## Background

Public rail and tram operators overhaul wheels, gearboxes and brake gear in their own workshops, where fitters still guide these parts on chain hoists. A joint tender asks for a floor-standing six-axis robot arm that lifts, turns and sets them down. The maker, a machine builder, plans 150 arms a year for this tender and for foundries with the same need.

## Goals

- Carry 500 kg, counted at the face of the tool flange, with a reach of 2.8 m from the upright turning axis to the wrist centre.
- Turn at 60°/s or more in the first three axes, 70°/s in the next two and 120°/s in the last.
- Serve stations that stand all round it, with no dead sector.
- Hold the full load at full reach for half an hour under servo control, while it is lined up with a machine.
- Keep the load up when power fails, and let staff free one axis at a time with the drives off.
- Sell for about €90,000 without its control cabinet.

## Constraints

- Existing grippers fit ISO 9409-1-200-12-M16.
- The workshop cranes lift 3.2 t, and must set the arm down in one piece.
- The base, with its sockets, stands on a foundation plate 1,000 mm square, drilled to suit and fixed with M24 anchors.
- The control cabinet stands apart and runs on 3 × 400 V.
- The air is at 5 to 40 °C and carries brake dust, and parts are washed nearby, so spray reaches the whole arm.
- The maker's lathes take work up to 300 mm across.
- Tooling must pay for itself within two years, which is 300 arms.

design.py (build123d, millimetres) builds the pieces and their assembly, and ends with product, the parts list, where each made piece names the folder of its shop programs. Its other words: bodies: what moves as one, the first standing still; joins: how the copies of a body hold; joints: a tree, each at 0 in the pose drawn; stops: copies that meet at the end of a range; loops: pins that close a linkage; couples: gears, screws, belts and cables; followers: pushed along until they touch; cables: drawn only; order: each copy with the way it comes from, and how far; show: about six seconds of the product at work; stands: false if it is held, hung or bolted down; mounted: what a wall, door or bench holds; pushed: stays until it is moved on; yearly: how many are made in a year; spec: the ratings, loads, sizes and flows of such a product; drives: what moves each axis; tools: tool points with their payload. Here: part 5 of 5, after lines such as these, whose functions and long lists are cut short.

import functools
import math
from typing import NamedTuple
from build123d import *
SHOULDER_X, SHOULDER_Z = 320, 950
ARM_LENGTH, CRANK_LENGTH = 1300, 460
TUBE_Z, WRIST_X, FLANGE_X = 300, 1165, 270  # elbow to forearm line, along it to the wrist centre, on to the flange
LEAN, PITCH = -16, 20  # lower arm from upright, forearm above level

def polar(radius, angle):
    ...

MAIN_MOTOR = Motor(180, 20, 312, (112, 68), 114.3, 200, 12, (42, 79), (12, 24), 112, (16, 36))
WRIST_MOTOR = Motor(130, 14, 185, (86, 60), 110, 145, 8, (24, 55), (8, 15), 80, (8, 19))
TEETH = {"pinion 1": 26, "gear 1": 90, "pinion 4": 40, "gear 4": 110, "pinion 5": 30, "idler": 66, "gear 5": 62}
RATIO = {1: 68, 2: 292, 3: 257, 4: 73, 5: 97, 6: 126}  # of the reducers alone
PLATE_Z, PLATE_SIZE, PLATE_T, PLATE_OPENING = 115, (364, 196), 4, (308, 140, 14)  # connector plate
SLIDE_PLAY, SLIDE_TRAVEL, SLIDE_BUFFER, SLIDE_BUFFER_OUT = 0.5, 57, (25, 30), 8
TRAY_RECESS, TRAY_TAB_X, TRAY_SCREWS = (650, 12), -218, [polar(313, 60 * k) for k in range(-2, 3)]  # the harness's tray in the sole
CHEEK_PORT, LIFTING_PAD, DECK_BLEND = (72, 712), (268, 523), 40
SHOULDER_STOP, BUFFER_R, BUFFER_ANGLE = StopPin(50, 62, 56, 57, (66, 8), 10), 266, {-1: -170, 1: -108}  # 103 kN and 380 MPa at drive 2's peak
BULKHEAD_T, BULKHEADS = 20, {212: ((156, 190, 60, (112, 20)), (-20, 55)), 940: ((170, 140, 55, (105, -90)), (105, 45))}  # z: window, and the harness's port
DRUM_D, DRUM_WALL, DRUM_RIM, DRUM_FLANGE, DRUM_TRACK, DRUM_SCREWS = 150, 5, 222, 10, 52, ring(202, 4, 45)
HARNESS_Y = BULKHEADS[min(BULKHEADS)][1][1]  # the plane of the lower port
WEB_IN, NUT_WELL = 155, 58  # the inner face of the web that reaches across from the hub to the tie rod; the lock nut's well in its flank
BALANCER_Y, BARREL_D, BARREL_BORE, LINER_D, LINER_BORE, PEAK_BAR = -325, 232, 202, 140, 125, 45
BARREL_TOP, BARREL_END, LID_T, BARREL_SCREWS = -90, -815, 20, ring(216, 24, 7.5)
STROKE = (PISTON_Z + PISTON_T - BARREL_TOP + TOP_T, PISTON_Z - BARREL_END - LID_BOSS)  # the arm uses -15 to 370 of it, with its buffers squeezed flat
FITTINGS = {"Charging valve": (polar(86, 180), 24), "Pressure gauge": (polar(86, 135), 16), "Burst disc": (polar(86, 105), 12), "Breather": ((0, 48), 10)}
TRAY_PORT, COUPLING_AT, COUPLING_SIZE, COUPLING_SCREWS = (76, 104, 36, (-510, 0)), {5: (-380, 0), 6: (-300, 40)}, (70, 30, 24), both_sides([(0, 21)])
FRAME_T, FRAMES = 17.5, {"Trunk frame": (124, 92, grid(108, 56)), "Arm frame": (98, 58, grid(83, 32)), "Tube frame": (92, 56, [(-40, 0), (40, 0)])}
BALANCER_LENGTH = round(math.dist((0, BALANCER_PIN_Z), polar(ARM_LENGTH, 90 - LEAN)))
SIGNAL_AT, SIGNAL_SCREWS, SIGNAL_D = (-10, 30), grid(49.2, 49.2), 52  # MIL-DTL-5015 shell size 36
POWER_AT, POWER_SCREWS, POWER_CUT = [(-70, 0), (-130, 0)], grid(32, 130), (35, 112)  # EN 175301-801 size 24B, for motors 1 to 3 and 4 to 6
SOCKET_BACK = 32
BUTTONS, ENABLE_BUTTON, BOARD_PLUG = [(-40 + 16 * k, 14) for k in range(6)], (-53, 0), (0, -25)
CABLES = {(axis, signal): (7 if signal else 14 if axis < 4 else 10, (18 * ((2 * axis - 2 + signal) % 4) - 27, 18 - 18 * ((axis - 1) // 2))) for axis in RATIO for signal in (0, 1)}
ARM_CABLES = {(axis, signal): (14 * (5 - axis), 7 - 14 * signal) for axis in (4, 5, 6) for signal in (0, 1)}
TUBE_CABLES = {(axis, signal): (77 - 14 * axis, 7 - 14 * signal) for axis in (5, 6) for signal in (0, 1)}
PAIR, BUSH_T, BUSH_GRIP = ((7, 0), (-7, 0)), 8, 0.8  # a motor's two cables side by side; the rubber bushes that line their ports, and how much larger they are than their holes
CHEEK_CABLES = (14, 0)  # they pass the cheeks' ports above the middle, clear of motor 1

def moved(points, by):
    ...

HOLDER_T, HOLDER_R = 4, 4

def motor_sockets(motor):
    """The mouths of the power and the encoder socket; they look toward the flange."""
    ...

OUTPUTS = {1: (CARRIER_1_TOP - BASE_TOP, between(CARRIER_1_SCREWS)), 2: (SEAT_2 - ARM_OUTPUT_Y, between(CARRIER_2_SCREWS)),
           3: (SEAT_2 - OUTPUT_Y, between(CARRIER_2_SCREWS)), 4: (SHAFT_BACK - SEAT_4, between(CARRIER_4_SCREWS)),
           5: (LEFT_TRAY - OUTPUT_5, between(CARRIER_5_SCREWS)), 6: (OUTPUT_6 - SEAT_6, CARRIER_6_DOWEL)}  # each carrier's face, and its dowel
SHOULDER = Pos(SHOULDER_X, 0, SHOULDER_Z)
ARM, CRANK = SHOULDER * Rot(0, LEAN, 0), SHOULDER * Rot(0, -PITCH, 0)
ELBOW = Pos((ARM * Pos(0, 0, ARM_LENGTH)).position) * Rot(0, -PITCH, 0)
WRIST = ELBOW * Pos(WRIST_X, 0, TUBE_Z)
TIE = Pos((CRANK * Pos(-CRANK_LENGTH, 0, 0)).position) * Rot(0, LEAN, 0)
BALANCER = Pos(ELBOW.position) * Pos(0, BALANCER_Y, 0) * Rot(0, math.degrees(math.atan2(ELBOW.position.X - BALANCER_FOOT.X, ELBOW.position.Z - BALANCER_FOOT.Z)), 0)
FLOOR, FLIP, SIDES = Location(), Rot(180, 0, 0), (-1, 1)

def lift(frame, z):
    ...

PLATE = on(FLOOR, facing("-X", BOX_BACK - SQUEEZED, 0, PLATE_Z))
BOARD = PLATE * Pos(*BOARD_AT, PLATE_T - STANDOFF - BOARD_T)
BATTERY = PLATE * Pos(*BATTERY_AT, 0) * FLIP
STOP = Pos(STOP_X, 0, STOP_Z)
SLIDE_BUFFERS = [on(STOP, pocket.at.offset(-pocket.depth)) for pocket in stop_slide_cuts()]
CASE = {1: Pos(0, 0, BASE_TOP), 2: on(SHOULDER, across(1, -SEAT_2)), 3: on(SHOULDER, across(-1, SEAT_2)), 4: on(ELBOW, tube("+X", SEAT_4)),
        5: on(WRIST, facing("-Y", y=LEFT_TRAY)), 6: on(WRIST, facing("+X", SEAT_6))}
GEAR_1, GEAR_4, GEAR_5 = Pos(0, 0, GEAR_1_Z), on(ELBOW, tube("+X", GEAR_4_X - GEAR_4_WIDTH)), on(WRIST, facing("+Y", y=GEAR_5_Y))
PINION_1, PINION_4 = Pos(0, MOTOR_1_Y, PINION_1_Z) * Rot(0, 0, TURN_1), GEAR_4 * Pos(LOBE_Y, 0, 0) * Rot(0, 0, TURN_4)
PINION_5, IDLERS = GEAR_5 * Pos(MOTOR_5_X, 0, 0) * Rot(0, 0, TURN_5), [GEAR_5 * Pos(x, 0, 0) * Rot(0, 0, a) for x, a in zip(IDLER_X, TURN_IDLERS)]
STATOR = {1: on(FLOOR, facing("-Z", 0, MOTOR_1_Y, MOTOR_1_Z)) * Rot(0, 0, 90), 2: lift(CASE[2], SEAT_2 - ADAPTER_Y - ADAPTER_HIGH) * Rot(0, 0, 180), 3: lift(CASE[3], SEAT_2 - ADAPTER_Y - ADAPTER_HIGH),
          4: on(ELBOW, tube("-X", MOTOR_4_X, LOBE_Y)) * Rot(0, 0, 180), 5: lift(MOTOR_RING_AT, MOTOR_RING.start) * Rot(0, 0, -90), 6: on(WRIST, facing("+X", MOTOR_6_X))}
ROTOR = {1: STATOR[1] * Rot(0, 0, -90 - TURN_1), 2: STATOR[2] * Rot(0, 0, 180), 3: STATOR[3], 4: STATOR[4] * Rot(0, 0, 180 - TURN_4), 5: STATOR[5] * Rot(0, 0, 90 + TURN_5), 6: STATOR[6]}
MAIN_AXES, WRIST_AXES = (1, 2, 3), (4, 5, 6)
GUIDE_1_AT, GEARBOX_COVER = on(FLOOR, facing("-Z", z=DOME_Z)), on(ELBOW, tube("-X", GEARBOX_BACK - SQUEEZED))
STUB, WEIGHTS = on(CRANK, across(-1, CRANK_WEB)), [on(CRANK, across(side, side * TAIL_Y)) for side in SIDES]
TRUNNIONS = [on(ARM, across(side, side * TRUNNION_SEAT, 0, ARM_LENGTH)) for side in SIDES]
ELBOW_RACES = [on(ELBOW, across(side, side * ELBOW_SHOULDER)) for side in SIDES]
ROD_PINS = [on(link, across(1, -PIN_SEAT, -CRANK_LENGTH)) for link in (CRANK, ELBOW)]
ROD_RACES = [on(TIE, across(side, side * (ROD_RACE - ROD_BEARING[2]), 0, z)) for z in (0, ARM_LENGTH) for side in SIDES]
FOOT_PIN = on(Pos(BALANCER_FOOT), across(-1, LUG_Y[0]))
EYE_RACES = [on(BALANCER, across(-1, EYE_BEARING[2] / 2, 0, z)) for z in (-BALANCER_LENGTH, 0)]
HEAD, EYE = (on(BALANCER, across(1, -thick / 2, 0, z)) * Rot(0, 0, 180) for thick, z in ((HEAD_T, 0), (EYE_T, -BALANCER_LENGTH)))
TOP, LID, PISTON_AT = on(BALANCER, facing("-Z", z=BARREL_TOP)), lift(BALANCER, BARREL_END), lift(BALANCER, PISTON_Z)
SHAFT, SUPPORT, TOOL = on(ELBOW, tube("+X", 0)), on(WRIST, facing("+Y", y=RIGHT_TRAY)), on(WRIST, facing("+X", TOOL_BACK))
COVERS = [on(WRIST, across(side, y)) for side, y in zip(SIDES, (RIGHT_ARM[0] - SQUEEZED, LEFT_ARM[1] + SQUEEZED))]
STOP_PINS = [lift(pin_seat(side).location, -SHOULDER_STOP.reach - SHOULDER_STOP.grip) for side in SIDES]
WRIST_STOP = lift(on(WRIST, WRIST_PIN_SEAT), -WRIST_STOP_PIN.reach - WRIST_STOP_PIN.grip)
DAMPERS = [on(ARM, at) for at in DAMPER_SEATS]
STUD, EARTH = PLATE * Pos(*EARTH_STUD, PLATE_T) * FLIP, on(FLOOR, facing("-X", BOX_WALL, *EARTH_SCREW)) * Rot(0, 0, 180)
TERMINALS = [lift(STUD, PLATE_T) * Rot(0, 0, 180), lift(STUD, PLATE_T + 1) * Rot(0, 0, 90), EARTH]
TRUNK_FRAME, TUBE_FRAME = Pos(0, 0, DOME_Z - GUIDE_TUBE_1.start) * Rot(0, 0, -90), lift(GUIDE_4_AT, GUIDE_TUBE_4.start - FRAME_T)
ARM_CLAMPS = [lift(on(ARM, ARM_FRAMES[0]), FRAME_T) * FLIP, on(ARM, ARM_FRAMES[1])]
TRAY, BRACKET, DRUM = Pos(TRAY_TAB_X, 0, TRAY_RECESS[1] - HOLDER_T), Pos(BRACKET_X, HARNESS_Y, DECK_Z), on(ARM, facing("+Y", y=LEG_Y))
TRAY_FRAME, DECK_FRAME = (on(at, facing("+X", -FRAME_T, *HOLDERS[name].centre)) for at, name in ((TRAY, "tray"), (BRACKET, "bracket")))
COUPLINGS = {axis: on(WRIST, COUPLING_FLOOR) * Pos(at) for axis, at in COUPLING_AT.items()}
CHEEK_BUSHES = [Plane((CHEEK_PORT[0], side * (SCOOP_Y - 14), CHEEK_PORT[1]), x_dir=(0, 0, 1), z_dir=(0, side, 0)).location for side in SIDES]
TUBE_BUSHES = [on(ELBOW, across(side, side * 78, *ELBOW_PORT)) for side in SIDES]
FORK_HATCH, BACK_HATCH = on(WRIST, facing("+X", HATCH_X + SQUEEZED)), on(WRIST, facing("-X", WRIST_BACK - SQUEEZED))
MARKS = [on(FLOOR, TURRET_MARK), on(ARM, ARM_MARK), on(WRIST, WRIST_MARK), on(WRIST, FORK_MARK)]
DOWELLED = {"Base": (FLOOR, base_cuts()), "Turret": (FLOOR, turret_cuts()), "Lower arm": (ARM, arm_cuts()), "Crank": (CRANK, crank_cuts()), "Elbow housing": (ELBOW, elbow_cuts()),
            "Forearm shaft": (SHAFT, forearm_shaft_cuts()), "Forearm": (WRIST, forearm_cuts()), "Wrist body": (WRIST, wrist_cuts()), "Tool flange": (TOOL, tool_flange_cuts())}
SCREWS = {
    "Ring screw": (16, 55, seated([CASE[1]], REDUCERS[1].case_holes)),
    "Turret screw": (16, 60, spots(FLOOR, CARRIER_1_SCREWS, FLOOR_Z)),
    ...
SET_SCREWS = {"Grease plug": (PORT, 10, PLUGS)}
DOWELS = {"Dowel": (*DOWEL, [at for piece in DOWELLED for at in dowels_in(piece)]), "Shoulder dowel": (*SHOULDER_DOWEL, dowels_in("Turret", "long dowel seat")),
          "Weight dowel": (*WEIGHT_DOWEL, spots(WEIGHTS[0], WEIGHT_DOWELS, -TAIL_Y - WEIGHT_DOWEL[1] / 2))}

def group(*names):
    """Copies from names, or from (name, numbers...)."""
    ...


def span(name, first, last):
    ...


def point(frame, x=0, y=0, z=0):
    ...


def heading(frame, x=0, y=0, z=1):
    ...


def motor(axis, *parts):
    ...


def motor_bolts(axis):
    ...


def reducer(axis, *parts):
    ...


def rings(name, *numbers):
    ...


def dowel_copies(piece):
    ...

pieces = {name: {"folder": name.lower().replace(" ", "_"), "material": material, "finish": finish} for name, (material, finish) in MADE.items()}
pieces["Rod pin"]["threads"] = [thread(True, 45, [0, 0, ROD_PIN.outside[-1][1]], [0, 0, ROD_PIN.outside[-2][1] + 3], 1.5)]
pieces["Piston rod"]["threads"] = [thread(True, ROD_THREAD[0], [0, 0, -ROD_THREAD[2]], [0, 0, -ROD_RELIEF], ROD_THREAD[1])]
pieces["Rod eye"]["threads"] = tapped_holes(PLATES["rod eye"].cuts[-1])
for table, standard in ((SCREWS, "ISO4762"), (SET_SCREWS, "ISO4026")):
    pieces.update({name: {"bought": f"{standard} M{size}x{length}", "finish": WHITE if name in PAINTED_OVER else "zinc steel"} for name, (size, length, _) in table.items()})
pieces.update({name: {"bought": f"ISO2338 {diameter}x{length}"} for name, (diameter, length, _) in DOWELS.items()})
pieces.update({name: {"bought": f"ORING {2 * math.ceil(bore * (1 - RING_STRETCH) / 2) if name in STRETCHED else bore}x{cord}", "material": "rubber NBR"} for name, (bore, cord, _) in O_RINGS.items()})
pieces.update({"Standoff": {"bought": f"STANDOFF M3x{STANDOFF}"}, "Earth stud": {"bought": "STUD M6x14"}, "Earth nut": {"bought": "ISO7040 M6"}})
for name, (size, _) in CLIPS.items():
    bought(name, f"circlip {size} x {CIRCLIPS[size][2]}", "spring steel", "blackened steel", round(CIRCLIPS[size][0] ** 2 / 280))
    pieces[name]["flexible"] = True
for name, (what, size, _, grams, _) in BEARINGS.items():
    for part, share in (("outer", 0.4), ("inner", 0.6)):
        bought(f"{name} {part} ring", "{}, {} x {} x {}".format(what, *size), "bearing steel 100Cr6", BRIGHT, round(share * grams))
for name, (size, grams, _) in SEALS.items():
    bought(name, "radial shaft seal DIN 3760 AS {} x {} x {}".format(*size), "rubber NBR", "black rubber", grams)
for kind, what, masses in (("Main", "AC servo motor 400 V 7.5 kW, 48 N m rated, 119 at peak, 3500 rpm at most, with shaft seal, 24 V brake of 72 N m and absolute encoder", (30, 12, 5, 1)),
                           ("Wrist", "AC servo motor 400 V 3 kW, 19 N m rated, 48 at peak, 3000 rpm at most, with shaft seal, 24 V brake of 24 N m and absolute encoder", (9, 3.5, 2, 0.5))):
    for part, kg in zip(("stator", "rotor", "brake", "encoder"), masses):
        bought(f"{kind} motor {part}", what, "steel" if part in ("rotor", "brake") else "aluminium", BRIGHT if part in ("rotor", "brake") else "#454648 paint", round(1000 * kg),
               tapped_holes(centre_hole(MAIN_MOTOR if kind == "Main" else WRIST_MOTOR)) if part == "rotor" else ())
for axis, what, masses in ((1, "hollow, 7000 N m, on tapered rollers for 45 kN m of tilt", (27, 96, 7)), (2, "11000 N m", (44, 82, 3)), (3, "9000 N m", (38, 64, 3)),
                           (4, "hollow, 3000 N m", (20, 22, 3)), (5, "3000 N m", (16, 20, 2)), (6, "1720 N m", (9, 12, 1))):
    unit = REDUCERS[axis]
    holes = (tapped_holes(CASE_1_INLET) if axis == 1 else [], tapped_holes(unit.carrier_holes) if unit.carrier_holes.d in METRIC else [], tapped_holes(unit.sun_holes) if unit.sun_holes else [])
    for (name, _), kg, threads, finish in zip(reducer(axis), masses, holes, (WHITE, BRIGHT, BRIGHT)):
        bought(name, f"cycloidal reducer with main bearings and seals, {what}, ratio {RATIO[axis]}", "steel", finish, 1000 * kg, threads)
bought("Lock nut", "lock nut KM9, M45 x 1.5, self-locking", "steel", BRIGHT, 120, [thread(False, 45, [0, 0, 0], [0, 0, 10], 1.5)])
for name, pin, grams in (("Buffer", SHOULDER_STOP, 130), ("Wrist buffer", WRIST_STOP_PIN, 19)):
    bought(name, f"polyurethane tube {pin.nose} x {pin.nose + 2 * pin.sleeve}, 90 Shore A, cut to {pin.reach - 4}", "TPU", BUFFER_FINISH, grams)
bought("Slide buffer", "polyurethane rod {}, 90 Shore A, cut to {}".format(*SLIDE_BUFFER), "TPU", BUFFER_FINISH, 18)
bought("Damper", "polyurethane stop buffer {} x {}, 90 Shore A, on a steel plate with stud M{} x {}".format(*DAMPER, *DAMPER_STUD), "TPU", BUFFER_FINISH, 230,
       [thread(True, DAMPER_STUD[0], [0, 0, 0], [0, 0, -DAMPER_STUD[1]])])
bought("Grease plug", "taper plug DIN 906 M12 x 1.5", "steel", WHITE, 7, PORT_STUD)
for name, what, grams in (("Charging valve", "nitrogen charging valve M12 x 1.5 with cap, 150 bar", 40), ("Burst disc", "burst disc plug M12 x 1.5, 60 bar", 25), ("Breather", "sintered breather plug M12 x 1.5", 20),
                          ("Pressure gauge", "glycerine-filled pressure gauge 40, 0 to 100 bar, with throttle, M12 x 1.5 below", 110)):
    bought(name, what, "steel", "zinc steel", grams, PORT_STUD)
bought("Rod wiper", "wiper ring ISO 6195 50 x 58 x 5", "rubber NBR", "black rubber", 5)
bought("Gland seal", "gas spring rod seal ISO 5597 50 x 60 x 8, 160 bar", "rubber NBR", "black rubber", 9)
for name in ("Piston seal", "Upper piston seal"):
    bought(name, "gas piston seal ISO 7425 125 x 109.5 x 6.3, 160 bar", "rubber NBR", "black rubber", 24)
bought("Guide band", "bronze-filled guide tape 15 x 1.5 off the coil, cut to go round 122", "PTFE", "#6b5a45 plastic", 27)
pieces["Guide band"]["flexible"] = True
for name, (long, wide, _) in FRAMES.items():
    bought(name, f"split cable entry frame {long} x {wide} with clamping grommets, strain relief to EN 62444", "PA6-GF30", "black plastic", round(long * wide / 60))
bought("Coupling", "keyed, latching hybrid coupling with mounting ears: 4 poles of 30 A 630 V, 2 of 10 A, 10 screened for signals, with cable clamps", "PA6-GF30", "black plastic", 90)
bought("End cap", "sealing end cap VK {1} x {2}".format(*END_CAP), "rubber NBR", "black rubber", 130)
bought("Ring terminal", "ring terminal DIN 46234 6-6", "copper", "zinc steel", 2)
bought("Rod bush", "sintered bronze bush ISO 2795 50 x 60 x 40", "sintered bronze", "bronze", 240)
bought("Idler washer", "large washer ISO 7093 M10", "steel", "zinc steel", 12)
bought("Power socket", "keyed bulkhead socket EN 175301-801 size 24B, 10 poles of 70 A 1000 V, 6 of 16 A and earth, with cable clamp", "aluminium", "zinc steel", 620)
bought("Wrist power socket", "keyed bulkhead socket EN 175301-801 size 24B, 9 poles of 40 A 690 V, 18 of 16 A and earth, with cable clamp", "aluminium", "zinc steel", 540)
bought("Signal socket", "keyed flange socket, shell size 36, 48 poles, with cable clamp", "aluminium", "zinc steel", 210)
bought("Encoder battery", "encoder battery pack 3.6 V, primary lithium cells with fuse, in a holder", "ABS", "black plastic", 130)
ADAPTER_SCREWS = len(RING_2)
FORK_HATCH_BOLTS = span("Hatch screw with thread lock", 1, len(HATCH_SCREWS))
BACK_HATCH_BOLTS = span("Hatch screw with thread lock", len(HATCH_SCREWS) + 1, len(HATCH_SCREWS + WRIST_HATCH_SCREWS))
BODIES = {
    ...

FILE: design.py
    "lower arm": ["Lower arm", *reducer(2, "carrier"), "Arm hub screw", "Crank bearing outer ring", "Right trunnion", "Left trunnion", "Trunnion screw", ("Trunnion shim", 1, 2),
                  ("Elbow bearing inner ring", 1, 2), ("Eye bearing inner ring", 2), ("Pin cap", 2), ("Cap screw with thread lock", 2), ("Zero mark", 2), ("Mark screw", 3, 4),
                  ("Damper", 1, 2), ("Arm frame", 1, 2), span("Frame screw", 5, 12), "Cable drum", "Drum screw", dowel_copies("Lower arm")],
    "crank": ["Crank", *reducer(3, "carrier"), "Hub screw", "Crank stub", "Stub screw", "Crank bearing inner ring", "Right counterweight",
              "Left counterweight", "Weight screw", "Rod pin", span("Rod pin screw with thread lock", 1, 4), "Pin sleeve", "Lock nut", ("Rod bearing inner ring", 1, 2), dowel_copies("Crank"), "Weight dowel"],
    "tie rod": ["Tie rod", span("Rod bearing outer ring", 1, 4), "Rod seal"],
    "piston": ["Piston", "Piston screw with thread lock", "Rod O-ring", "Guide band", "Piston seal", "Upper piston seal", "Piston rod", "Rod eye", "Eye bearing outer ring", ("Eye circlip", 1)],
    "barrel": ["Balancer barrel", "Barrel top", "Barrel lid", "Barrel liner", "Barrel screw", "Barrel O-ring", "Liner O-ring", "Balancer head", "Head screw", "Rod bush", "Rod wiper", "Gland seal",
               ("Eye bearing outer ring", 2), ("Eye circlip", 2), *FITTINGS],
    "elbow": ["Elbow housing", ("Elbow bearing outer ring", 1, 2), "Elbow seal", ("Rod pin", 2), span("Rod pin screw with thread lock", 5, 8), ("Pin sleeve", 2), ("Lock nut", 2),
              ("Rod bearing inner ring", 3, 4), *reducer(4, "case"), "Reducer 4 O-ring", "Reducer 4 screw", "Pinion bearing outer ring", *motor(4), motor_bolts(4), "Gearbox cover",
              "Gearbox screw", ("Grease plug", 5, 6), "Guide tube 4", span("Guide tube screw", 5, 8), "Shaft bearing outer ring", "Shaft seal",
              ("End cap", 1, 2), "Pinion bearing circlip", ("Wrist motor O-ring", 1), "Gearbox gasket", "Gearbox O-ring", ("Tube bush", 1, 2), "Tube frame", ("Frame screw", 13, 14), dowel_copies("Elbow housing")],
    "input 4": [*reducer(4, "input"), "Gear 4", "Gear 4 screw"], "rotor 4": [*motor(4, "rotor"), "Pinion 4", "Pinion bearing inner ring", "Pinion circlip"],
    "forearm": ["Forearm", "Wrist buffer", "Forearm shaft", *reducer(4, "carrier"), "Shaft screw", "Guide tube seal", "Shaft bearing inner ring", "Root screw", "Fork hatch", FORK_HATCH_BOLTS,
                *reducer(5, "case"), "Reducer 5 O-ring", "Reducer 5 screw", ("Idler pin", 1, 2), ("Idler bearing inner ring", 1, 2), ("Idler washer", 1, 2), "Idler screw", *motor(5),
                motor_bolts(5), "Motor ring", "Motor ring screw", "Wrist support", "Support screw", "Support bearing inner ring", "Right cover", "Left cover", "Cover screw",
                span("Grease plug", 7, 10), "Wrist stop pin", ("Wrist motor O-ring", 2), "Motor ring O-ring", "Fork gasket", ("Coupling", 1, 2), "Coupling screw", ("Zero mark", 4), ("Mark screw", 7, 8),
                "Right cover gasket", "Fork hatch gasket", dowel_copies("Forearm shaft"), dowel_copies("Forearm")],
    "input 5": [*reducer(5, "input"), "Gear 5", "Gear 5 screw"], "front idler": ["Idler gear", "Idler bearing outer ring", ("Idler circlip", 1)],
    "rear idler": [("Idler gear", 2), ("Idler bearing outer ring", 2), ("Idler circlip", 2)], "rotor 5": [*motor(5, "rotor"), "Pinion 5", "Pinion 5 washer", "Pinion 5 end screw with thread lock"],
    "wrist": ["Wrist body", *reducer(5, "carrier"), "Wrist screw", "Support bearing outer ring", *motor(6), motor_bolts(6), "Wrist hatch", "Wrist hatch gasket", BACK_HATCH_BOLTS, *reducer(6, "case"),
              "Reducer 6 O-ring", "Reducer 6 screw", ("Zero mark", 3), ("Mark screw", 5, 6), ("Wrist motor O-ring", 3), ("Grease plug", 13, 14), dowel_copies("Wrist body")],
    "rotor 6": [*motor(6, "rotor"), *reducer(6, "input")], "flange": ["Tool flange", "Flange screw", *reducer(6, "carrier"), dowel_copies("Tool flange")]}
PRESSED = [*((dowel_copies(piece), piece) for piece in DOWELLED), ("Shoulder dowel", "Turret"), ("Weight dowel", "Crank"), (("Stop pin", 1, 2), "Turret"), ("Wrist stop pin", "Forearm"),
           (("Slide buffer", 1, 2), "Stop slide"), (span("Standoff", 1, 4), "Connector plate"), ("Balancer pin", "Turret"), ("Crank bearing outer ring", "Lower arm"), ("Crank bearing inner ring", "Crank stub"),
           (("Elbow bearing outer ring", 1, 2), "Elbow housing"), ("Elbow seal", "Elbow housing"), (span("Rod bearing outer ring", 1, 4), "Tie rod"), ("Rod seal", "Tie rod"),
           ("Eye bearing outer ring", "Rod eye"), (("Eye bearing outer ring", 2), "Balancer head"), ("Rod bush", "Barrel lid"),
           ("Pinion bearing outer ring", "Elbow housing"), ("Pinion bearing inner ring", "Pinion 4"), ("Shaft bearing outer ring", "Elbow housing"), ("Shaft bearing inner ring", "Forearm shaft"),
           ("Shaft seal", "Elbow housing"), ("Guide tube seal", "Reducer 4 carrier"), ("Idler bearing outer ring", "Idler gear"), (("Idler bearing outer ring", 2), ("Idler gear", 2)),
           ("Support bearing outer ring", "Wrist body"), ("Support bearing inner ring", "Wrist support"),
           ("Earth stud", "Connector plate"), (("End cap", 1, 2), "Elbow housing"), ("Buffer", "Stop pin"), (("Buffer", 2), ("Stop pin", 2)), ("Wrist buffer", "Wrist stop pin"),
           (("Cheek bush", 1, 2), "Turret"), (("Tube bush", 1, 2), "Elbow housing"),
           # these O-rings are only stretched into their grooves
           ("Base O-ring", "Reducer 1 case"), ("Turret O-ring", "Reducer 1 carrier"), ("Guide tube O-ring", "Reducer 1 carrier"),
           (("Barrel O-ring", 1), "Barrel top"), (("Barrel O-ring", 2), "Barrel lid"), ("Liner O-ring", "Barrel top"),
           *((f"Reducer {axis} O-ring", f"Reducer {axis} case") for axis in WRIST_AXES), *(((f"{name} O-ring", axis - 1), *reducer(axis, "case")) for name in ("Cheek", "Adapter") for axis in (2, 3))]


def hinge(name, on_, moves, frame, axis=(0, 0, 1), **more):
    return {"name": name, "type": "hinge", "on": on_, "moves": moves, "at": point(frame), "axis": heading(frame, *axis), **more}


ALONG, SIDEWAYS = (1, 0, 0), (0, 1, 0)
LEAN_RANGE, BEND_RANGE, BEND = (-50, 95), (-65, 60), -PITCH - LEAN  # the lower arm from upright; the forearm down from square to it, and as drawn
# The controller also keeps the forearm between 30 degrees up and 120 down, where the crank clears the turret: each axis is run from a place of the other that allows it
joints = [hinge("axis 1", "base", "turret", CASE[1], range=[-180, 180]),
          hinge("axis 2", "turret", "lower arm", SHOULDER, SIDEWAYS, range=[a - LEAN for a in LEAN_RANGE], after={"axis 3": 22 - BEND}),
          hinge("axis 3", "lower arm", "elbow", ELBOW, SIDEWAYS, range=[a - BEND for a in BEND_RANGE], after={"axis 2": 40 - LEAN}),
          hinge("crank", "turret", "crank", SHOULDER, SIDEWAYS), hinge("tie rod", "crank", "tie rod", TIE, SIDEWAYS),
          hinge("axis 4", "elbow", "forearm", CASE[4], range=[-360, 360]), hinge("axis 5", "forearm", "wrist", WRIST, SIDEWAYS, range=[-120, 120]),
          hinge("axis 6", "wrist", "flange", CASE[6], range=[-360, 360]),
          hinge("balancer foot", "turret", "piston", lift(BALANCER, -BALANCER_LENGTH), SIDEWAYS),
          {"name": "balancer", "type": "slide", "on": "piston", "moves": "barrel", "at": point(LID), "axis": heading(BALANCER), "range": list(STROKE)},
          {"name": "stop slide", "type": "slide", "on": "base", "moves": "stop slide", "at": point(STOP), "axis": list(SIDEWAYS), "range": [-SLIDE_TRAVEL, SLIDE_TRAVEL]},
          *(hinge(name, on_, name, frame) for name, on_, frame in (
              ("input 1", "turret", GEAR_1), ("rotor 1", "turret", PINION_1), ("rotor 2", "turret", ROTOR[2]), ("rotor 3", "turret", ROTOR[3] * FLIP), ("input 4", "elbow", GEAR_4),
              ("rotor 4", "elbow", PINION_4), ("input 5", "forearm", GEAR_5), ("front idler", "forearm", IDLERS[0]), ("rear idler", "forearm", IDLERS[1]),
              ("rotor 5", "forearm", PINION_5), ("rotor 6", "wrist", ROTOR[6])))]
MESHES = [("rotor 1", "input 1", "pinion 1", "gear 1", "Pinion 1-1", "Gear 1-1"), ("rotor 4", "input 4", "pinion 4", "gear 4", "Pinion 4-1", "Gear 4-1"),
          ("front idler", "input 5", "idler", "gear 5", "Idler gear-1", "Gear 5-1"), ("rear idler", "front idler", "idler", "idler", "Idler gear-2", "Idler gear-1"),
          ("rotor 5", "rear idler", "pinion 5", "idler", "Pinion 5-1", "Idler gear-2")]
couples = [*({"follows": f"{'rotor' if axis in (2, 3, 6) else 'input'} {axis}", "drive": "crank" if axis == 3 else f"axis {axis}", "ratio": ratio,
               "between": group(*reducer(axis, "input", "carrier")), "unit": True}
             for axis, ratio in RATIO.items()),
           *({"follows": follows, "drive": drive, "ratio": -TEETH[b] / TEETH[a], "between": pair} for follows, drive, a, b, *pair in MESHES)]
# With 500 kg, axis 2 is asked for 18.8 kN m with the arm level (12.4 without load); the balancer gives 11.5, so its drive holds 7.4 kN m at most, 32 N m at the motor when it lifts.
# Through 292:1 at 80%, motor 2's 48 and 119 N m give 11.2 and 27.8 kN m, and 3,410 rpm give 70 degrees a second. With the balancer empty, its brake (21 kN m) still holds the loaded arm.
# Motor 3 sits on the turret and turns the crank, so it carries the forearm's own moment, 8 kN m at most; its drive is listed at the elbow that it moves
RATINGS = {1: (7000, 70), 2: (11000, 70), 3: (9000, 70), 4: (3000, 80), 5: (3000, 80), 6: (1720, 140)}  # N m, degrees a second


# ---- Harness
def station(body_, frame, at, toward, side=SIDEWAYS):
    """A cross-section of the harness."""
    ahead = Vector(toward).normalized()
    return body_, frame * Plane(at, x_dir=Vector(side) - ahead * ahead.dot(Vector(side)), z_dir=ahead).location


def run(stations, a=0, b=0):
    return [[body_, point(frame, a, b), heading(frame)] for body_, frame in stations]


def through(body_, bush, thick=BUSH_T):
    """Both faces of a bush or frame."""
    return [(body_, bush), (body_, lift(bush, thick))]


def coupling_end(axis, end):
    return station("forearm", COUPLINGS[axis], (end * COUPLING_SIZE[0] / 2, 0, COUPLING_SIZE[2] / 2), ALONG)


UP, DOWN = (0, 0, 1), (0, 0, -1)
# All cables are made for ±360 degrees of twist a metre. The trunk lies in a bow on the tray under reducer 1, gripped at both ends, so that axis 1 twists 1 m of it;
# axis 4 twists the 1.2 m from the tube frame to the couplings. The bow and the shoulder's loop are wrapped in a greased polyamide spiral, which isn't drawn
BOW_Z = TRAY_RECESS[1] + 25
TRUNK = [*through("base", TRAY_FRAME, FRAME_T + HOLDER_T), station("base", FLOOR, (-20, -170, BOW_Z), ALONG), station("base", FLOOR, (92, -170, BOW_Z), ALONG),
         station("base", FLOOR, (177, -85, BOW_Z), SIDEWAYS, (-1, 0, 0)), station("base", FLOOR, (92, 0, BOW_Z), (-1, 0, 0), (0, -1, 0)), station("base", FLOOR, (0, 0, BOW_Z + 92), UP, (0, -1, 0)),
         *through("turret", TRUNK_FRAME, FRAME_T)]
# From the frame on the deck the wrist's cables turn back in a loop onto the arm's drum. As the arm leans forward the drum winds 220 of them up, and the loop rolls back
# along the bracket, clear of the crank stub, with slack left at 95 degrees. It is drawn at rest
WRAP_R, WRAP_FROM, WRAP_TO = DRUM_D / 2 + 12, 250, 142  # where they meet the drum, and, seen from the arm, where they leave it

def round_about(body_, frame, radius, angle, sense):
    """On a circle about the frame's y axis, in the harness's plane."""
    (x, z), (a, b) = polar(radius, angle), polar(sense, angle + 90)
    return station(body_, frame, (x, HARNESS_Y, z), (a, 0, b))


def shoulder_loop():
    (a, b), floor = polar(1, WRAP_FROM), DECK_FRAME.position.Z - SHOULDER_Z
    radius = (WRAP_R * b - floor) / (1 - b)
    centre = SHOULDER * Pos((WRAP_R + radius) * a, 0, floor + radius)
    return [*(round_about("turret", centre, radius, angle, 1) for angle in (-90, -10, WRAP_FROM - 180)), *(round_about("lower arm", ARM, WRAP_R, angle, -1) for angle in (185, WRAP_TO))]


ARM_RUN = [station("turret", FLOOR, (18, HARNESS_Y, 585), UP), *through("turret", DECK_FRAME, FRAME_T + HOLDER_T), *shoulder_loop(),
           *through("lower arm", ARM_CLAMPS[0], FRAME_T + BULKHEAD_T), *through("lower arm", lift(ARM_CLAMPS[1], -BULKHEAD_T), BULKHEAD_T + FRAME_T),
           station("lower arm", ARM, (42, 0, 1160), (-0.3, 0, 1)), station("elbow", ELBOW, (-70, 0, 45), (-1, 0, 0.35))]
TUBE_RUN = [*through("elbow", TUBE_BUSHES[1]), station("elbow", ELBOW, (-240, 165, 78), (-1, 0, 0.1)), station("elbow", ELBOW, (-425, 135, 118), (-0.8, -0.35, 0.45)),
            station("elbow", ELBOW, (-497, 58, 232), (0, -0.6, 0.8)), *through("elbow", TUBE_FRAME, FRAME_T), station("forearm", WRIST, (-760, 0, 0), ALONG)]
BRANCHES = {1: [station("turret", FLOOR, (62, -48, 474), (0.75, -0.55, 0.4), UP), station("turret", FLOOR, (121, -123, 506), (0.1, -0.9, 0.45), ALONG)],
            2: [station("turret", FLOOR, (122, -60, 600), (0.1, -0.3, 0.95), SIDEWAYS), station("turret", FLOOR, (116, -178, 724), (-0.35, -0.92, 0.15), UP), *through("turret", CHEEK_BUSHES[0] * Pos(CHEEK_CABLES)),
                station("turret", FLOOR, (190, -450, 772), (0.7, -0.6, 0.35), UP)],
            3: [station("turret", FLOOR, (CHEEK_PORT[0], 205, 625), (0, 0.3, 1), (0, -1, 0)), *through("turret", CHEEK_BUSHES[1] * Pos(CHEEK_CABLES)),
                station("turret", FLOOR, (190, 455, 772), (0.7, 0.6, 0.35), UP)],
            4: [*through("elbow", TUBE_BUSHES[0] * Pos(7, 0) * Rot(0, 0, 90)), station("elbow", ELBOW, (-162, -205, 150), (0, -0.4, 1), SIDEWAYS)],
            **{axis: [station("forearm", WRIST, (-600, -105, z), ALONG, UP), station("forearm", WRIST, (-521, -143, z), (0.25, -1, 0), UP), station("forearm", WRIST, (-467, -179, z), ALONG, UP),
                      coupling_end(axis, -1)] for axis, z in ((5, 0), (6, 28))}}
# Motors 5 and 6 go in with these leads on, and are plugged in under the right cover
LEADS = {5: [coupling_end(5, 1), station("forearm", WRIST, (-312, -179, -33), DOWN, ALONG), station("forearm", WRIST, (-345, -179, -66), (-1, 0, 0), DOWN),
             station("forearm", WRIST, (-467, -179, -28), (-1, 0, 0), DOWN), station("forearm", WRIST, (-521, -143, -28), (-0.25, 1, 0), DOWN),
             station("forearm", WRIST, (-600, -103, -34), (-1, 0.1, 0), DOWN), station("forearm", WRIST, (-684, -10, -44), (-0.1, 1, 0), DOWN),
             station("forearm", WRIST, (-690, 52, -26), (0, 1, 0.3), DOWN), station("forearm", WRIST, (-650, 92, -6), (1, 0, 0.2), DOWN)],
         6: [coupling_end(6, 1), station("forearm", WRIST, (-165, -189, 4), (1, 0, -0.1), UP), station("forearm", WRIST, (-58, -189, 0), ALONG, UP), station("forearm", WRIST, (-10, -143, -4), (0.05, 1, -0.1), UP),
             station("wrist", WRIST, (37, -86, -46), (0.67, 0.3, -0.67), (1, 0, 1)), station("wrist", WRIST, (66, -45, -88), (-0.13, 1, -0.25), UP)]}
CARRIED_BY = {1: "turret", 2: "turret", 3: "turret", 4: "elbow", 5: "forearm", 6: "wrist"}


def motor_cables(axis, signal):
    """From a socket on the connector plate to the motor's power and brake socket, or to its encoder's."""
    kind, (diameter, place) = MAIN_MOTOR if axis in MAIN_AXES else WRIST_MOTOR, CABLES[axis, signal]
    start = moved([polar(16, 60 * axis)], SIGNAL_AT) if signal else moved([(0, 10 + 18 * ((axis - 1) % 3))], POWER_AT[axis in WRIST_AXES])
    way = run([socket_back(*start[0], DOWN)]) + run(TRUNK, *place)
    if axis in WRIST_AXES:
        way += run(ARM_RUN, *ARM_CABLES[axis, signal])
    if axis in LEADS:
        way += run(TUBE_RUN, *TUBE_CABLES[axis, signal])
    ways = [way + run(BRANCHES[axis], *PAIR[signal]), *([run(LEADS[axis], *PAIR[signal])] if axis in LEADS else [])]
    ways[-1] += run([station(CARRIED_BY[axis], STATOR[axis], motor_sockets(kind)[signal], DOWN)])
    return [{"d": diameter, "finish": "black rubber", "through": points} for points in ways]


def socket_back(a, b, toward):
    return behind_plate(a, b, SOCKET_BACK - PLATE_T, toward)


def behind_plate(a, b, depth, toward):
    return station("base", PLATE, (a, b, -depth), toward)


def lug(terminal, way):
    """Where a lead leaves (1) or enters (-1) a ring terminal."""
    return station("base", TERMINALS[terminal], (13.5, 0, 3), (way, 0, 0))


# The controller stands in a cabinet of its own; everything arrives at the three sockets of the connector plate.
# Drive rails, 400 V 3~ from the controller's six servo amplifiers, which its fuses protect and its stop circuit cuts:
#   motors 1 to 3: 26 A, 65 A peak, on the power socket's 70 A poles and 4 x 4 mm2 in the 14 mm cables;
#   motors 4 to 6: 12 A, 28 A peak, on the wrist power socket's 40 A poles, 4 x 1.5 mm2 in the 10 mm cables, and the couplings' 30 A poles.
# Earth, 6 mm2 from both power sockets to the plate's stud and on to the base; the fourth core of each power cable earths its motor and the link that carries it.
# Brake rail, 24 V 6 A from the controller's six brake outputs: 1.2 A (motors 1 to 3) and 0.8 A (4 to 6), on 2 x 0.75 mm2 in each power cable.
#   The release board lies across those outputs, and clamps each coil at 35 V either way, so the brakes close as fast as without it. Under the sealed cover, the enable button
#   and an axis's button together feed that brake, through the board's fuse, from the power socket's 24 V service pin.
# Encoder rail, 5 V 1 A from the amplifiers' feedback inputs: supply, data and the winding's thermistor in the 7 mm screened cables.
# Battery rail, 3.6 V 0.2 mA from the pack behind the plate to the signal socket, and on to the six turn counters.
# Each motor cable ends in a keyed plug, which is drawn as part of the motor's socket
(MAIN_A, _), (WRIST_A, _), EARTH_WIRE = *POWER_AT, {"d": 5, "finish": "#9bb820 plastic"}
cables = [*(length for cable in CABLES for length in motor_cables(*cable)),
          *({"d": 6, "finish": "black rubber", "through": run([station("base", BOARD, (BOARD_PLUG[0] + beside, BOARD_PLUG[1], -10), DOWN), behind_plate(30, b - 12, depth, (-1, 0.2, 0)),
                                                              behind_plate(a + 38, b, depth, (-1, 0, 0)), socket_back(a, b, UP)])}
            for beside, a, b, depth in ((-6, MAIN_A, -12, 64), (6, WRIST_A, -4, 72))),
          {"d": 3, "finish": "black rubber", "through": run([station("base", BATTERY, (-25, 0, 34), UP), behind_plate(24, 36, 58, (-1, -0.2, 0)), socket_back(*SIGNAL_AT, UP)])},
          {**EARTH_WIRE, "through": run([lug(0, 1), behind_plate(-42, -28, 22, DOWN), behind_plate(-42, -28, 34, DOWN), behind_plate(-60, -28, 52, (-1, 0, 0)), socket_back(MAIN_A - 8, -28, UP)])},
          {**EARTH_WIRE, "through": run([socket_back(MAIN_A, -46, DOWN), behind_plate((MAIN_A + WRIST_A) / 2, -46, 58, (-1, 0, 0)), socket_back(WRIST_A, -46, UP)])},
          {**EARTH_WIRE, "through": run([lug(1, 1), behind_plate(-10, -61, 24, DOWN), behind_plate(4, -54, 72, (0.5, 0.2, -0.85)), lug(2, -1)])}]


# ---- Order of assembly
def put(names, frame=FLOOR, travel=100, way=UP):
    return {"put": group(*names), "from": heading(frame, *way), "travel": travel}


def led(names, *moves):
    return {"put": group(*names), "path": [list(move) for move in moves]}


def first(*names):
    return {"put": group(*names)}


def drive_in(*names):
    """Steps for screws, each along its own axis."""
    steps = []
    for name in names:
        _, length, places = {**SCREWS, **SET_SCREWS}[name if isinstance(name, str) else name[0]]
        ways = {}
        for copy in group(name):
            ways.setdefault(tuple(heading(places[int(copy.rsplit("-", 1)[1]) - 1])), []).append(copy)
        steps += [{"put": same, "from": list(way), "travel": length + 5} for way, same in ways.items()]
    return steps


def press_in(name):
    """Steps for dowels, each along its own axis."""
    _, length, places = DOWELS[name[0]]
    return [put([(name[0], k)], places[k - 1], length) for k in name[1:]]


def dowelled(piece):
    return [first(piece), *press_in(dowel_copies(piece))]


def aside(name, steps, last):
    """A group that is built on the bench and then fitted."""
    return [{"group": name, "steps": steps}, {**last, "put": [f"@{name}"]}]


def whole_motor(axis):
    return motor(axis, "stator", "rotor", "brake", "encoder")


def shoulder_drive(axis):
    k, at, reach = axis - 1, CASE[axis], OUTPUTS[axis][0]
    return [*press_in(("Shoulder dowel", k)), *aside(f"reducer {axis}", [first(*reducer(axis)), put([("Cheek O-ring", k)], at, reach), put([("Adapter O-ring", k)], at, 80, DOWN)], put([], at, reach + 50, DOWN)),
            *drive_in("Arm hub screw" if axis == 2 else "Hub screw"), put([("Motor adapter", k)], at, 90, DOWN),
            *drive_in(span("Adapter screw", ADAPTER_SCREWS * (k - 1) + 1, ADAPTER_SCREWS * k), ("Grease plug", 2 * k - 1, 2 * k)), put([("Main motor O-ring", axis)], at, 20, DOWN),
            put(whole_motor(axis), at, 100, DOWN), *drive_in(motor_bolts(axis))]


def shoulder_stop(k, side):
    """The pin goes in from outside; its sleeve comes between the cheeks, the right one from behind and the left one from the front."""
    return [put([("Stop pin", k)], STOP_PINS[k - 1], 130), led([("Buffer", k)], (0, -SHOULDER_STOP.reach * side, 0), (400 * side, 0, 0))]


def pinion(axis):
    return [put([f"Pinion {axis}"], ROTOR[axis], 80), put([f"Pinion {axis} washer"], ROTOR[axis], 40), *drive_in(f"Pinion {axis} end screw with thread lock")]


def idler(k):
    return [put([("Idler pin", k)], GEAR_5, 70), *aside(f"idler {k}", [first(("Idler gear", k)), put(rings("Idler", k), GEAR_5, 40), put([("Idler circlip", k)], GEAR_5, 20)], put([], GEAR_5, 50)),
            put([("Idler washer", k)], GEAR_5, 30), *drive_in(("Idler screw", k))]


# The crane takes base and whole robot by eye bolts in the four feet, the weights by theirs, the arm by its dampers' threads, and turret, elbow and forearm by slings through their bores
order = [
    *dowelled("Base"), *aside("tray", [first("Cable tray"), put([("Trunk frame", 2)], TRAY_FRAME, 30, DOWN), *drive_in(span("Frame screw", 19, 22))], put([], travel=120, way=DOWN)), *drive_in("Tray screw"),
    *aside("stop slide", [first("Stop slide"), *(put([("Slide buffer", k)], at, 30) for k, at in enumerate(SLIDE_BUFFERS, 1))], put([], travel=60)),
    put(["Stop bridge"], travel=60), *drive_in("Bridge screw", ("Grease plug", 15)), put([("Ring terminal", 3)], EARTH, 130), *drive_in("Earth screw"), put(["Plate gasket"], PLATE, 20),
    *aside("connector plate", [first("Connector plate"), put([span("Standoff", 1, 4), "Earth stud"], PLATE, 20), put(["Power socket", "Wrist power socket", "Signal socket"], PLATE, 40), *drive_in("Socket screw"),
                               *(put([name], STUD, 20) for name in (("Ring terminal", 1), ("Ring terminal", 2), "Earth nut")),
                               put(["Brake release board"], PLATE, 30, DOWN), put(["Encoder battery"], PLATE, 30, DOWN), *drive_in("Board screw", "Battery screw"),
                               put(["Button gasket"], PLATE, 20), put(["Button cover"], PLATE, 20), *drive_in("Button cover screw")], put([], PLATE, 50)),
    *drive_in("Plate screw"),
    *aside("reducer 1", [first(*reducer(1)), put(["Base O-ring"], way=DOWN), put(["Guide tube O-ring"], travel=40, way=DOWN), put(["Turret O-ring"], travel=40), put(["Gear 1"], travel=20),
                         *drive_in("Gear 1 screw", ("Grease plug", 12))], put([], travel=120)),
    *drive_in("Ring screw"), *aside("turret", dowelled("Turret"), put([])), *drive_in("Turret screw", ("Grease plug", 11)), put(["Dome O-ring", ("Main motor O-ring", 1)], travel=20),
    put(["Guide tube 1"], travel=240), *drive_in(span("Guide tube screw", 1, 4)), *(put([("Cheek bush", k)], at, 30) for k, at in enumerate(CHEEK_BUSHES, 1)),
    *aside("motor 1", [first(*whole_motor(1)), *pinion(1)], led([], (0, 0, 116), (0, 130, 0), (0, 0, 900))),
    *drive_in(motor_bolts(1)), put(["Trunk frame"], travel=30), *drive_in(span("Frame screw", 1, 4)), put(["Balancer pin"], FOOT_PIN, 70),
    *aside("bracket", [first("Cable bracket"), put([("Arm frame", 3)], DECK_FRAME, 30, DOWN), *drive_in(span("Frame screw", 15, 18))], put([], travel=700)), *drive_in("Bracket screw"),
    *aside("arm and crank", [*dowelled("Lower arm"), put([("Zero mark", 2)], MARKS[1], 20), *drive_in(("Mark screw", 3, 4)), put(rings("Crank"), FLOOR, 300, SIDEWAYS),
                             put([("Arm frame", 1)], ARM, 60, DOWN), put([("Arm frame", 2)], ARM, 60), *drive_in(span("Frame screw", 5, 12)), put(["Cable drum"], DRUM, 300), *drive_in("Drum screw"),
                             *aside("crank", [*dowelled("Crank"), *press_in(("Weight dowel", 1, 2)), put(["Crank stub"], STUB, 40), *drive_in("Stub screw")], put([], FLOOR, 320, SIDEWAYS))],
           led([], (220, 0, 20), (1100, 0, 800))),
    *shoulder_drive(2), *shoulder_drive(3), *shoulder_stop(1, -1), *shoulder_stop(2, 1), *(put([("Damper", k)], at, 30) for k, at in enumerate(DAMPERS, 1)),
    put(["Right counterweight"], WEIGHTS[0], 200), put(["Left counterweight"], WEIGHTS[1], 200), *drive_in("Weight screw"),
    *aside("elbow", [*dowelled("Elbow housing"), *(step for k, at in enumerate(ELBOW_RACES, 1)
                                                   for step in (put([("End cap", k)], at, 70), put(rings("Elbow", k), at, 60), put([("Elbow seal", k)], at, 30)))], put([], ELBOW, 300)),
    *(put([("Trunnion shim", k)], at, 30) for k, at in enumerate(TRUNNIONS, 1)), put(["Right trunnion"], TRUNNIONS[0], 160), put(["Left trunnion"], TRUNNIONS[1], 160), *drive_in("Trunnion screw"),
    *aside("tie rod", [first("Tie rod"), *(step for k, at in enumerate(ROD_RACES, 1) for step in (put(rings("Rod", k), at, 40), put([("Rod seal", k)], at, 20)))],
           led([], (-140, 0, 160), (-300, 0, 100))),
    put([("Rod pin", 1, 2)], ROD_PINS[0], 170, DOWN), *drive_in("Rod pin screw with thread lock"), put([("Pin sleeve", 1, 2)], ROD_PINS[0], 110), put([("Lock nut", 1, 2)], ROD_PINS[0], NUT_WELL),
    *aside("balancer", [first("Balancer head"), put(rings("Eye", 2), HEAD, 70), put([("Eye circlip", 2)], HEAD, 30), put(["Barrel top"], TOP, 40), *drive_in("Head screw"),
                        put([("Barrel O-ring", 1), "Liner O-ring"], TOP, 40), put(["Barrel liner"], TOP, 40), put(["Balancer barrel"], TOP, 720), *drive_in(span("Barrel screw", 1, len(BARREL_SCREWS))),
                        *aside("rod", [first("Rod eye"), put(rings("Eye"), EYE, 60), put([("Eye circlip", 1)], EYE, 30), put(["Piston rod"], BALANCER, 40),
                                       *aside("lid", [first("Barrel lid"), put(["Gland seal"], LID, 60), put(["Rod wiper"], TOP, 20), put(["Rod bush"], LID, 50), put([("Barrel O-ring", 2)], LID, 50)],
                                              put([], BALANCER, 640)),
                                       *aside("piston", [first("Piston"), put(["Rod O-ring"], TOP, 20), put(["Piston seal"], TOP, 20), put(["Upper piston seal"], BALANCER, 20),
                                                         {**first("Guide band"), "in_place": "wound"}], put([], BALANCER, 20)),
                                       *drive_in("Piston screw with thread lock")], put([], TOP, 700)),
                        *drive_in(span("Barrel screw", len(BARREL_SCREWS) + 1, 2 * len(BARREL_SCREWS))), put(list(FITTINGS), BALANCER, 20)],
           put([], EYE_RACES[0], 80)),
    put([("Pin cap", 1, 2)], EYE_RACES[0], 30), *drive_in("Cap screw with thread lock"),
    put(rings("Shaft"), SHAFT, 70), put(["Shaft seal"], SHAFT, 30), *aside("forearm shaft", dowelled("Forearm shaft"), put([], SHAFT, 470)),
    *aside("reducer 4", [first(*reducer(4)), put(["Reducer 4 O-ring"], SHAFT, 70), put(["Guide tube seal"], SHAFT, 30)], put([], GEARBOX_COVER, 180)),
    *drive_in("Reducer 4 screw", "Shaft screw"), put(["Gear 4"], GEARBOX_COVER, 60), *drive_in("Gear 4 screw"),
    put(rings("Pinion"), GEARBOX_COVER, 80), put(["Pinion bearing circlip"], GEARBOX_COVER, 60), put(["Pinion 4"], GEARBOX_COVER, 200), put(["Pinion circlip"], SHAFT, 140),
    put([("Wrist motor O-ring", 1)], SHAFT, 20), put(whole_motor(4), SHAFT, 70), *drive_in(motor_bolts(4)),
    put(["Gearbox gasket"], GEARBOX_COVER, 30), put(["Gearbox cover"], GEARBOX_COVER, 30), *drive_in("Gearbox screw", ("Grease plug", 5, 6)), put(["Gearbox O-ring"], GEARBOX_COVER, 20),
    put(["Guide tube 4"], GEARBOX_COVER, 200), *drive_in(span("Guide tube screw", 5, 8)),
    put([("Tube bush", 1)], TUBE_BUSHES[0], 30), put([("Tube bush", 2)], TUBE_BUSHES[1], 30), put(["Tube frame"], GEARBOX_COVER, 30), *drive_in(("Frame screw", 13, 14)),
    *aside("forearm", dowelled("Forearm"), put([], SHAFT, 30)), *drive_in("Root screw"), put(["Fork hatch gasket"], SHAFT, 700), put(["Fork hatch"], SHAFT, 700), *drive_in(FORK_HATCH_BOLTS),
    put(["Wrist stop pin"], WRIST_STOP, 70), put(["Wrist buffer"], WRIST_STOP, 30, DOWN), put([("Coupling", 1, 2)], COVERS[0], 30), *drive_in("Coupling screw"),
    *aside("wrist", [*dowelled("Wrist body"), put(rings("Support"), SUPPORT, 40, DOWN),
                     *aside("reducer 6", [first(*reducer(6)), put(["Reducer 6 O-ring"], TOOL, 70, DOWN)], put([], TOOL, 130)), *drive_in("Reducer 6 screw", ("Grease plug", 13, 14)),
                     put([("Wrist motor O-ring", 3)], BACK_HATCH, 270), put(whole_motor(6), BACK_HATCH, 330), *drive_in(motor_bolts(6)),
                     put(["Wrist hatch gasket"], BACK_HATCH, 20), put(["Wrist hatch"], BACK_HATCH, 20), *drive_in(BACK_HATCH_BOLTS),
                     put([("Zero mark", 3)], MARKS[2], 20), *drive_in(("Mark screw", 5, 6))], put([], SHAFT, 380)),
    put(["Wrist support"], COVERS[0], 90), *drive_in("Support screw"),
    *aside("reducer 5", [first(*reducer(5)), put(["Reducer 5 O-ring"], CASE[5], 80)], put([], GEAR_5, 140)), *drive_in("Reducer 5 screw", "Wrist screw"),
    put(["Gear 5"], GEAR_5, 40), *drive_in("Gear 5 screw"),
    put(["Motor ring O-ring"], GEAR_5, 70),
    *aside("motor 5", [first(*whole_motor(5)), put([("Wrist motor O-ring", 2)], GEAR_5, 70), put(["Motor ring"], GEAR_5, 70), *drive_in(motor_bolts(5)), *pinion(5)], put([], GEAR_5, 320)),
    *drive_in("Motor ring screw"), *idler(1), *idler(2),
    put(["Right cover gasket"], COVERS[0], 30), put(["Right cover"], COVERS[0], 30), put(["Fork gasket"], COVERS[1], 30), put(["Left cover"], COVERS[1], 30),
    *drive_in("Cover screw", span("Grease plug", 7, 10)),
    *aside("flange", dowelled("Tool flange"), put([], TOOL, 30)), *drive_in("Flange screw"),
    put(["Zero mark"], MARKS[0], 20), put([("Zero mark", 4)], MARKS[3], 20), *drive_in(("Mark screw", 1, 2, 7, 8))]


def pose(*angles):
    return {f"axis {k}": angle for k, angle in enumerate(angles, 1)}


product = {
    "name": "Six-axis heavy payload robot, 500 kg, 2.8 m", "yearly": 150, "pieces": pieces, "bodies": {name: group(*names) for name, names in BODIES.items()},
    "joins": [[copy, *group(seat), "press"] for part, seat in PRESSED for copy in group(part)], "joints": joints, "couples": couples,
    "stops": [{"joint": "balancer", "at": STROKE[0], "between": ["Piston-1", "Barrel top-1"]}, {"joint": "balancer", "at": STROKE[1], "between": ["Piston-1", "Barrel lid-1"]},
              *({"joint": "stop slide", "at": side * SLIDE_TRAVEL, "between": [f"Slide buffer-{k}", "Stop bridge-1"]} for k, side in enumerate(SIDES, 1))],
    "loops": [{"between": ["tie rod", "elbow"], "at": point(ELBOW, -CRANK_LENGTH), "axis": list(SIDEWAYS)}, {"between": ["barrel", "lower arm"], "at": point(BALANCER), "axis": list(SIDEWAYS)}],
    "followers": [{"joint": "stop slide", "between": ["Stop slide-1", "Turret-1"], "pushed": True}],
    "drives": [{"joint": f"axis {axis}", "by": group(*motor(axis, "stator", "rotor")), "rated": torque, "peak": 2.5 * torque, "speed": speed, "brake": True,
                **({"with": "axis 2"} if axis == 3 else {})}
               for axis, (torque, speed) in RATINGS.items()],
    "tools": [{"on": "Tool flange-1", "at": point(WRIST, FLANGE_X), "payload_kg": 500}],
    "cables": cables, "order": order, "stands": False, "mounted": ["Base-1"],
    "show": [{"move": pose(-50, 60, -10, 0, 60, 0), "seconds": 1.3}, {"move": pose(-50, 74, -18, 0, 54, 90), "seconds": 0.7}, {"move": pose(0, 10, 24, 90, 45, 0), "seconds": 1.2},
             {"move": pose(60, 62, -12, 0, 60, -180), "seconds": 1.3}, {"move": pose(40, 45, -42, 0, -65, -90), "seconds": 1}, {"move": pose(0, 0, 0, 0, 0, 0), "seconds": 0.9}],
    "spec": {"grams": 2850000, "loads": [{"in": "Balancer barrel-1", "bar": PEAK_BAR}], "mates": [["Tool flange-1", "PCD 200"]]}}
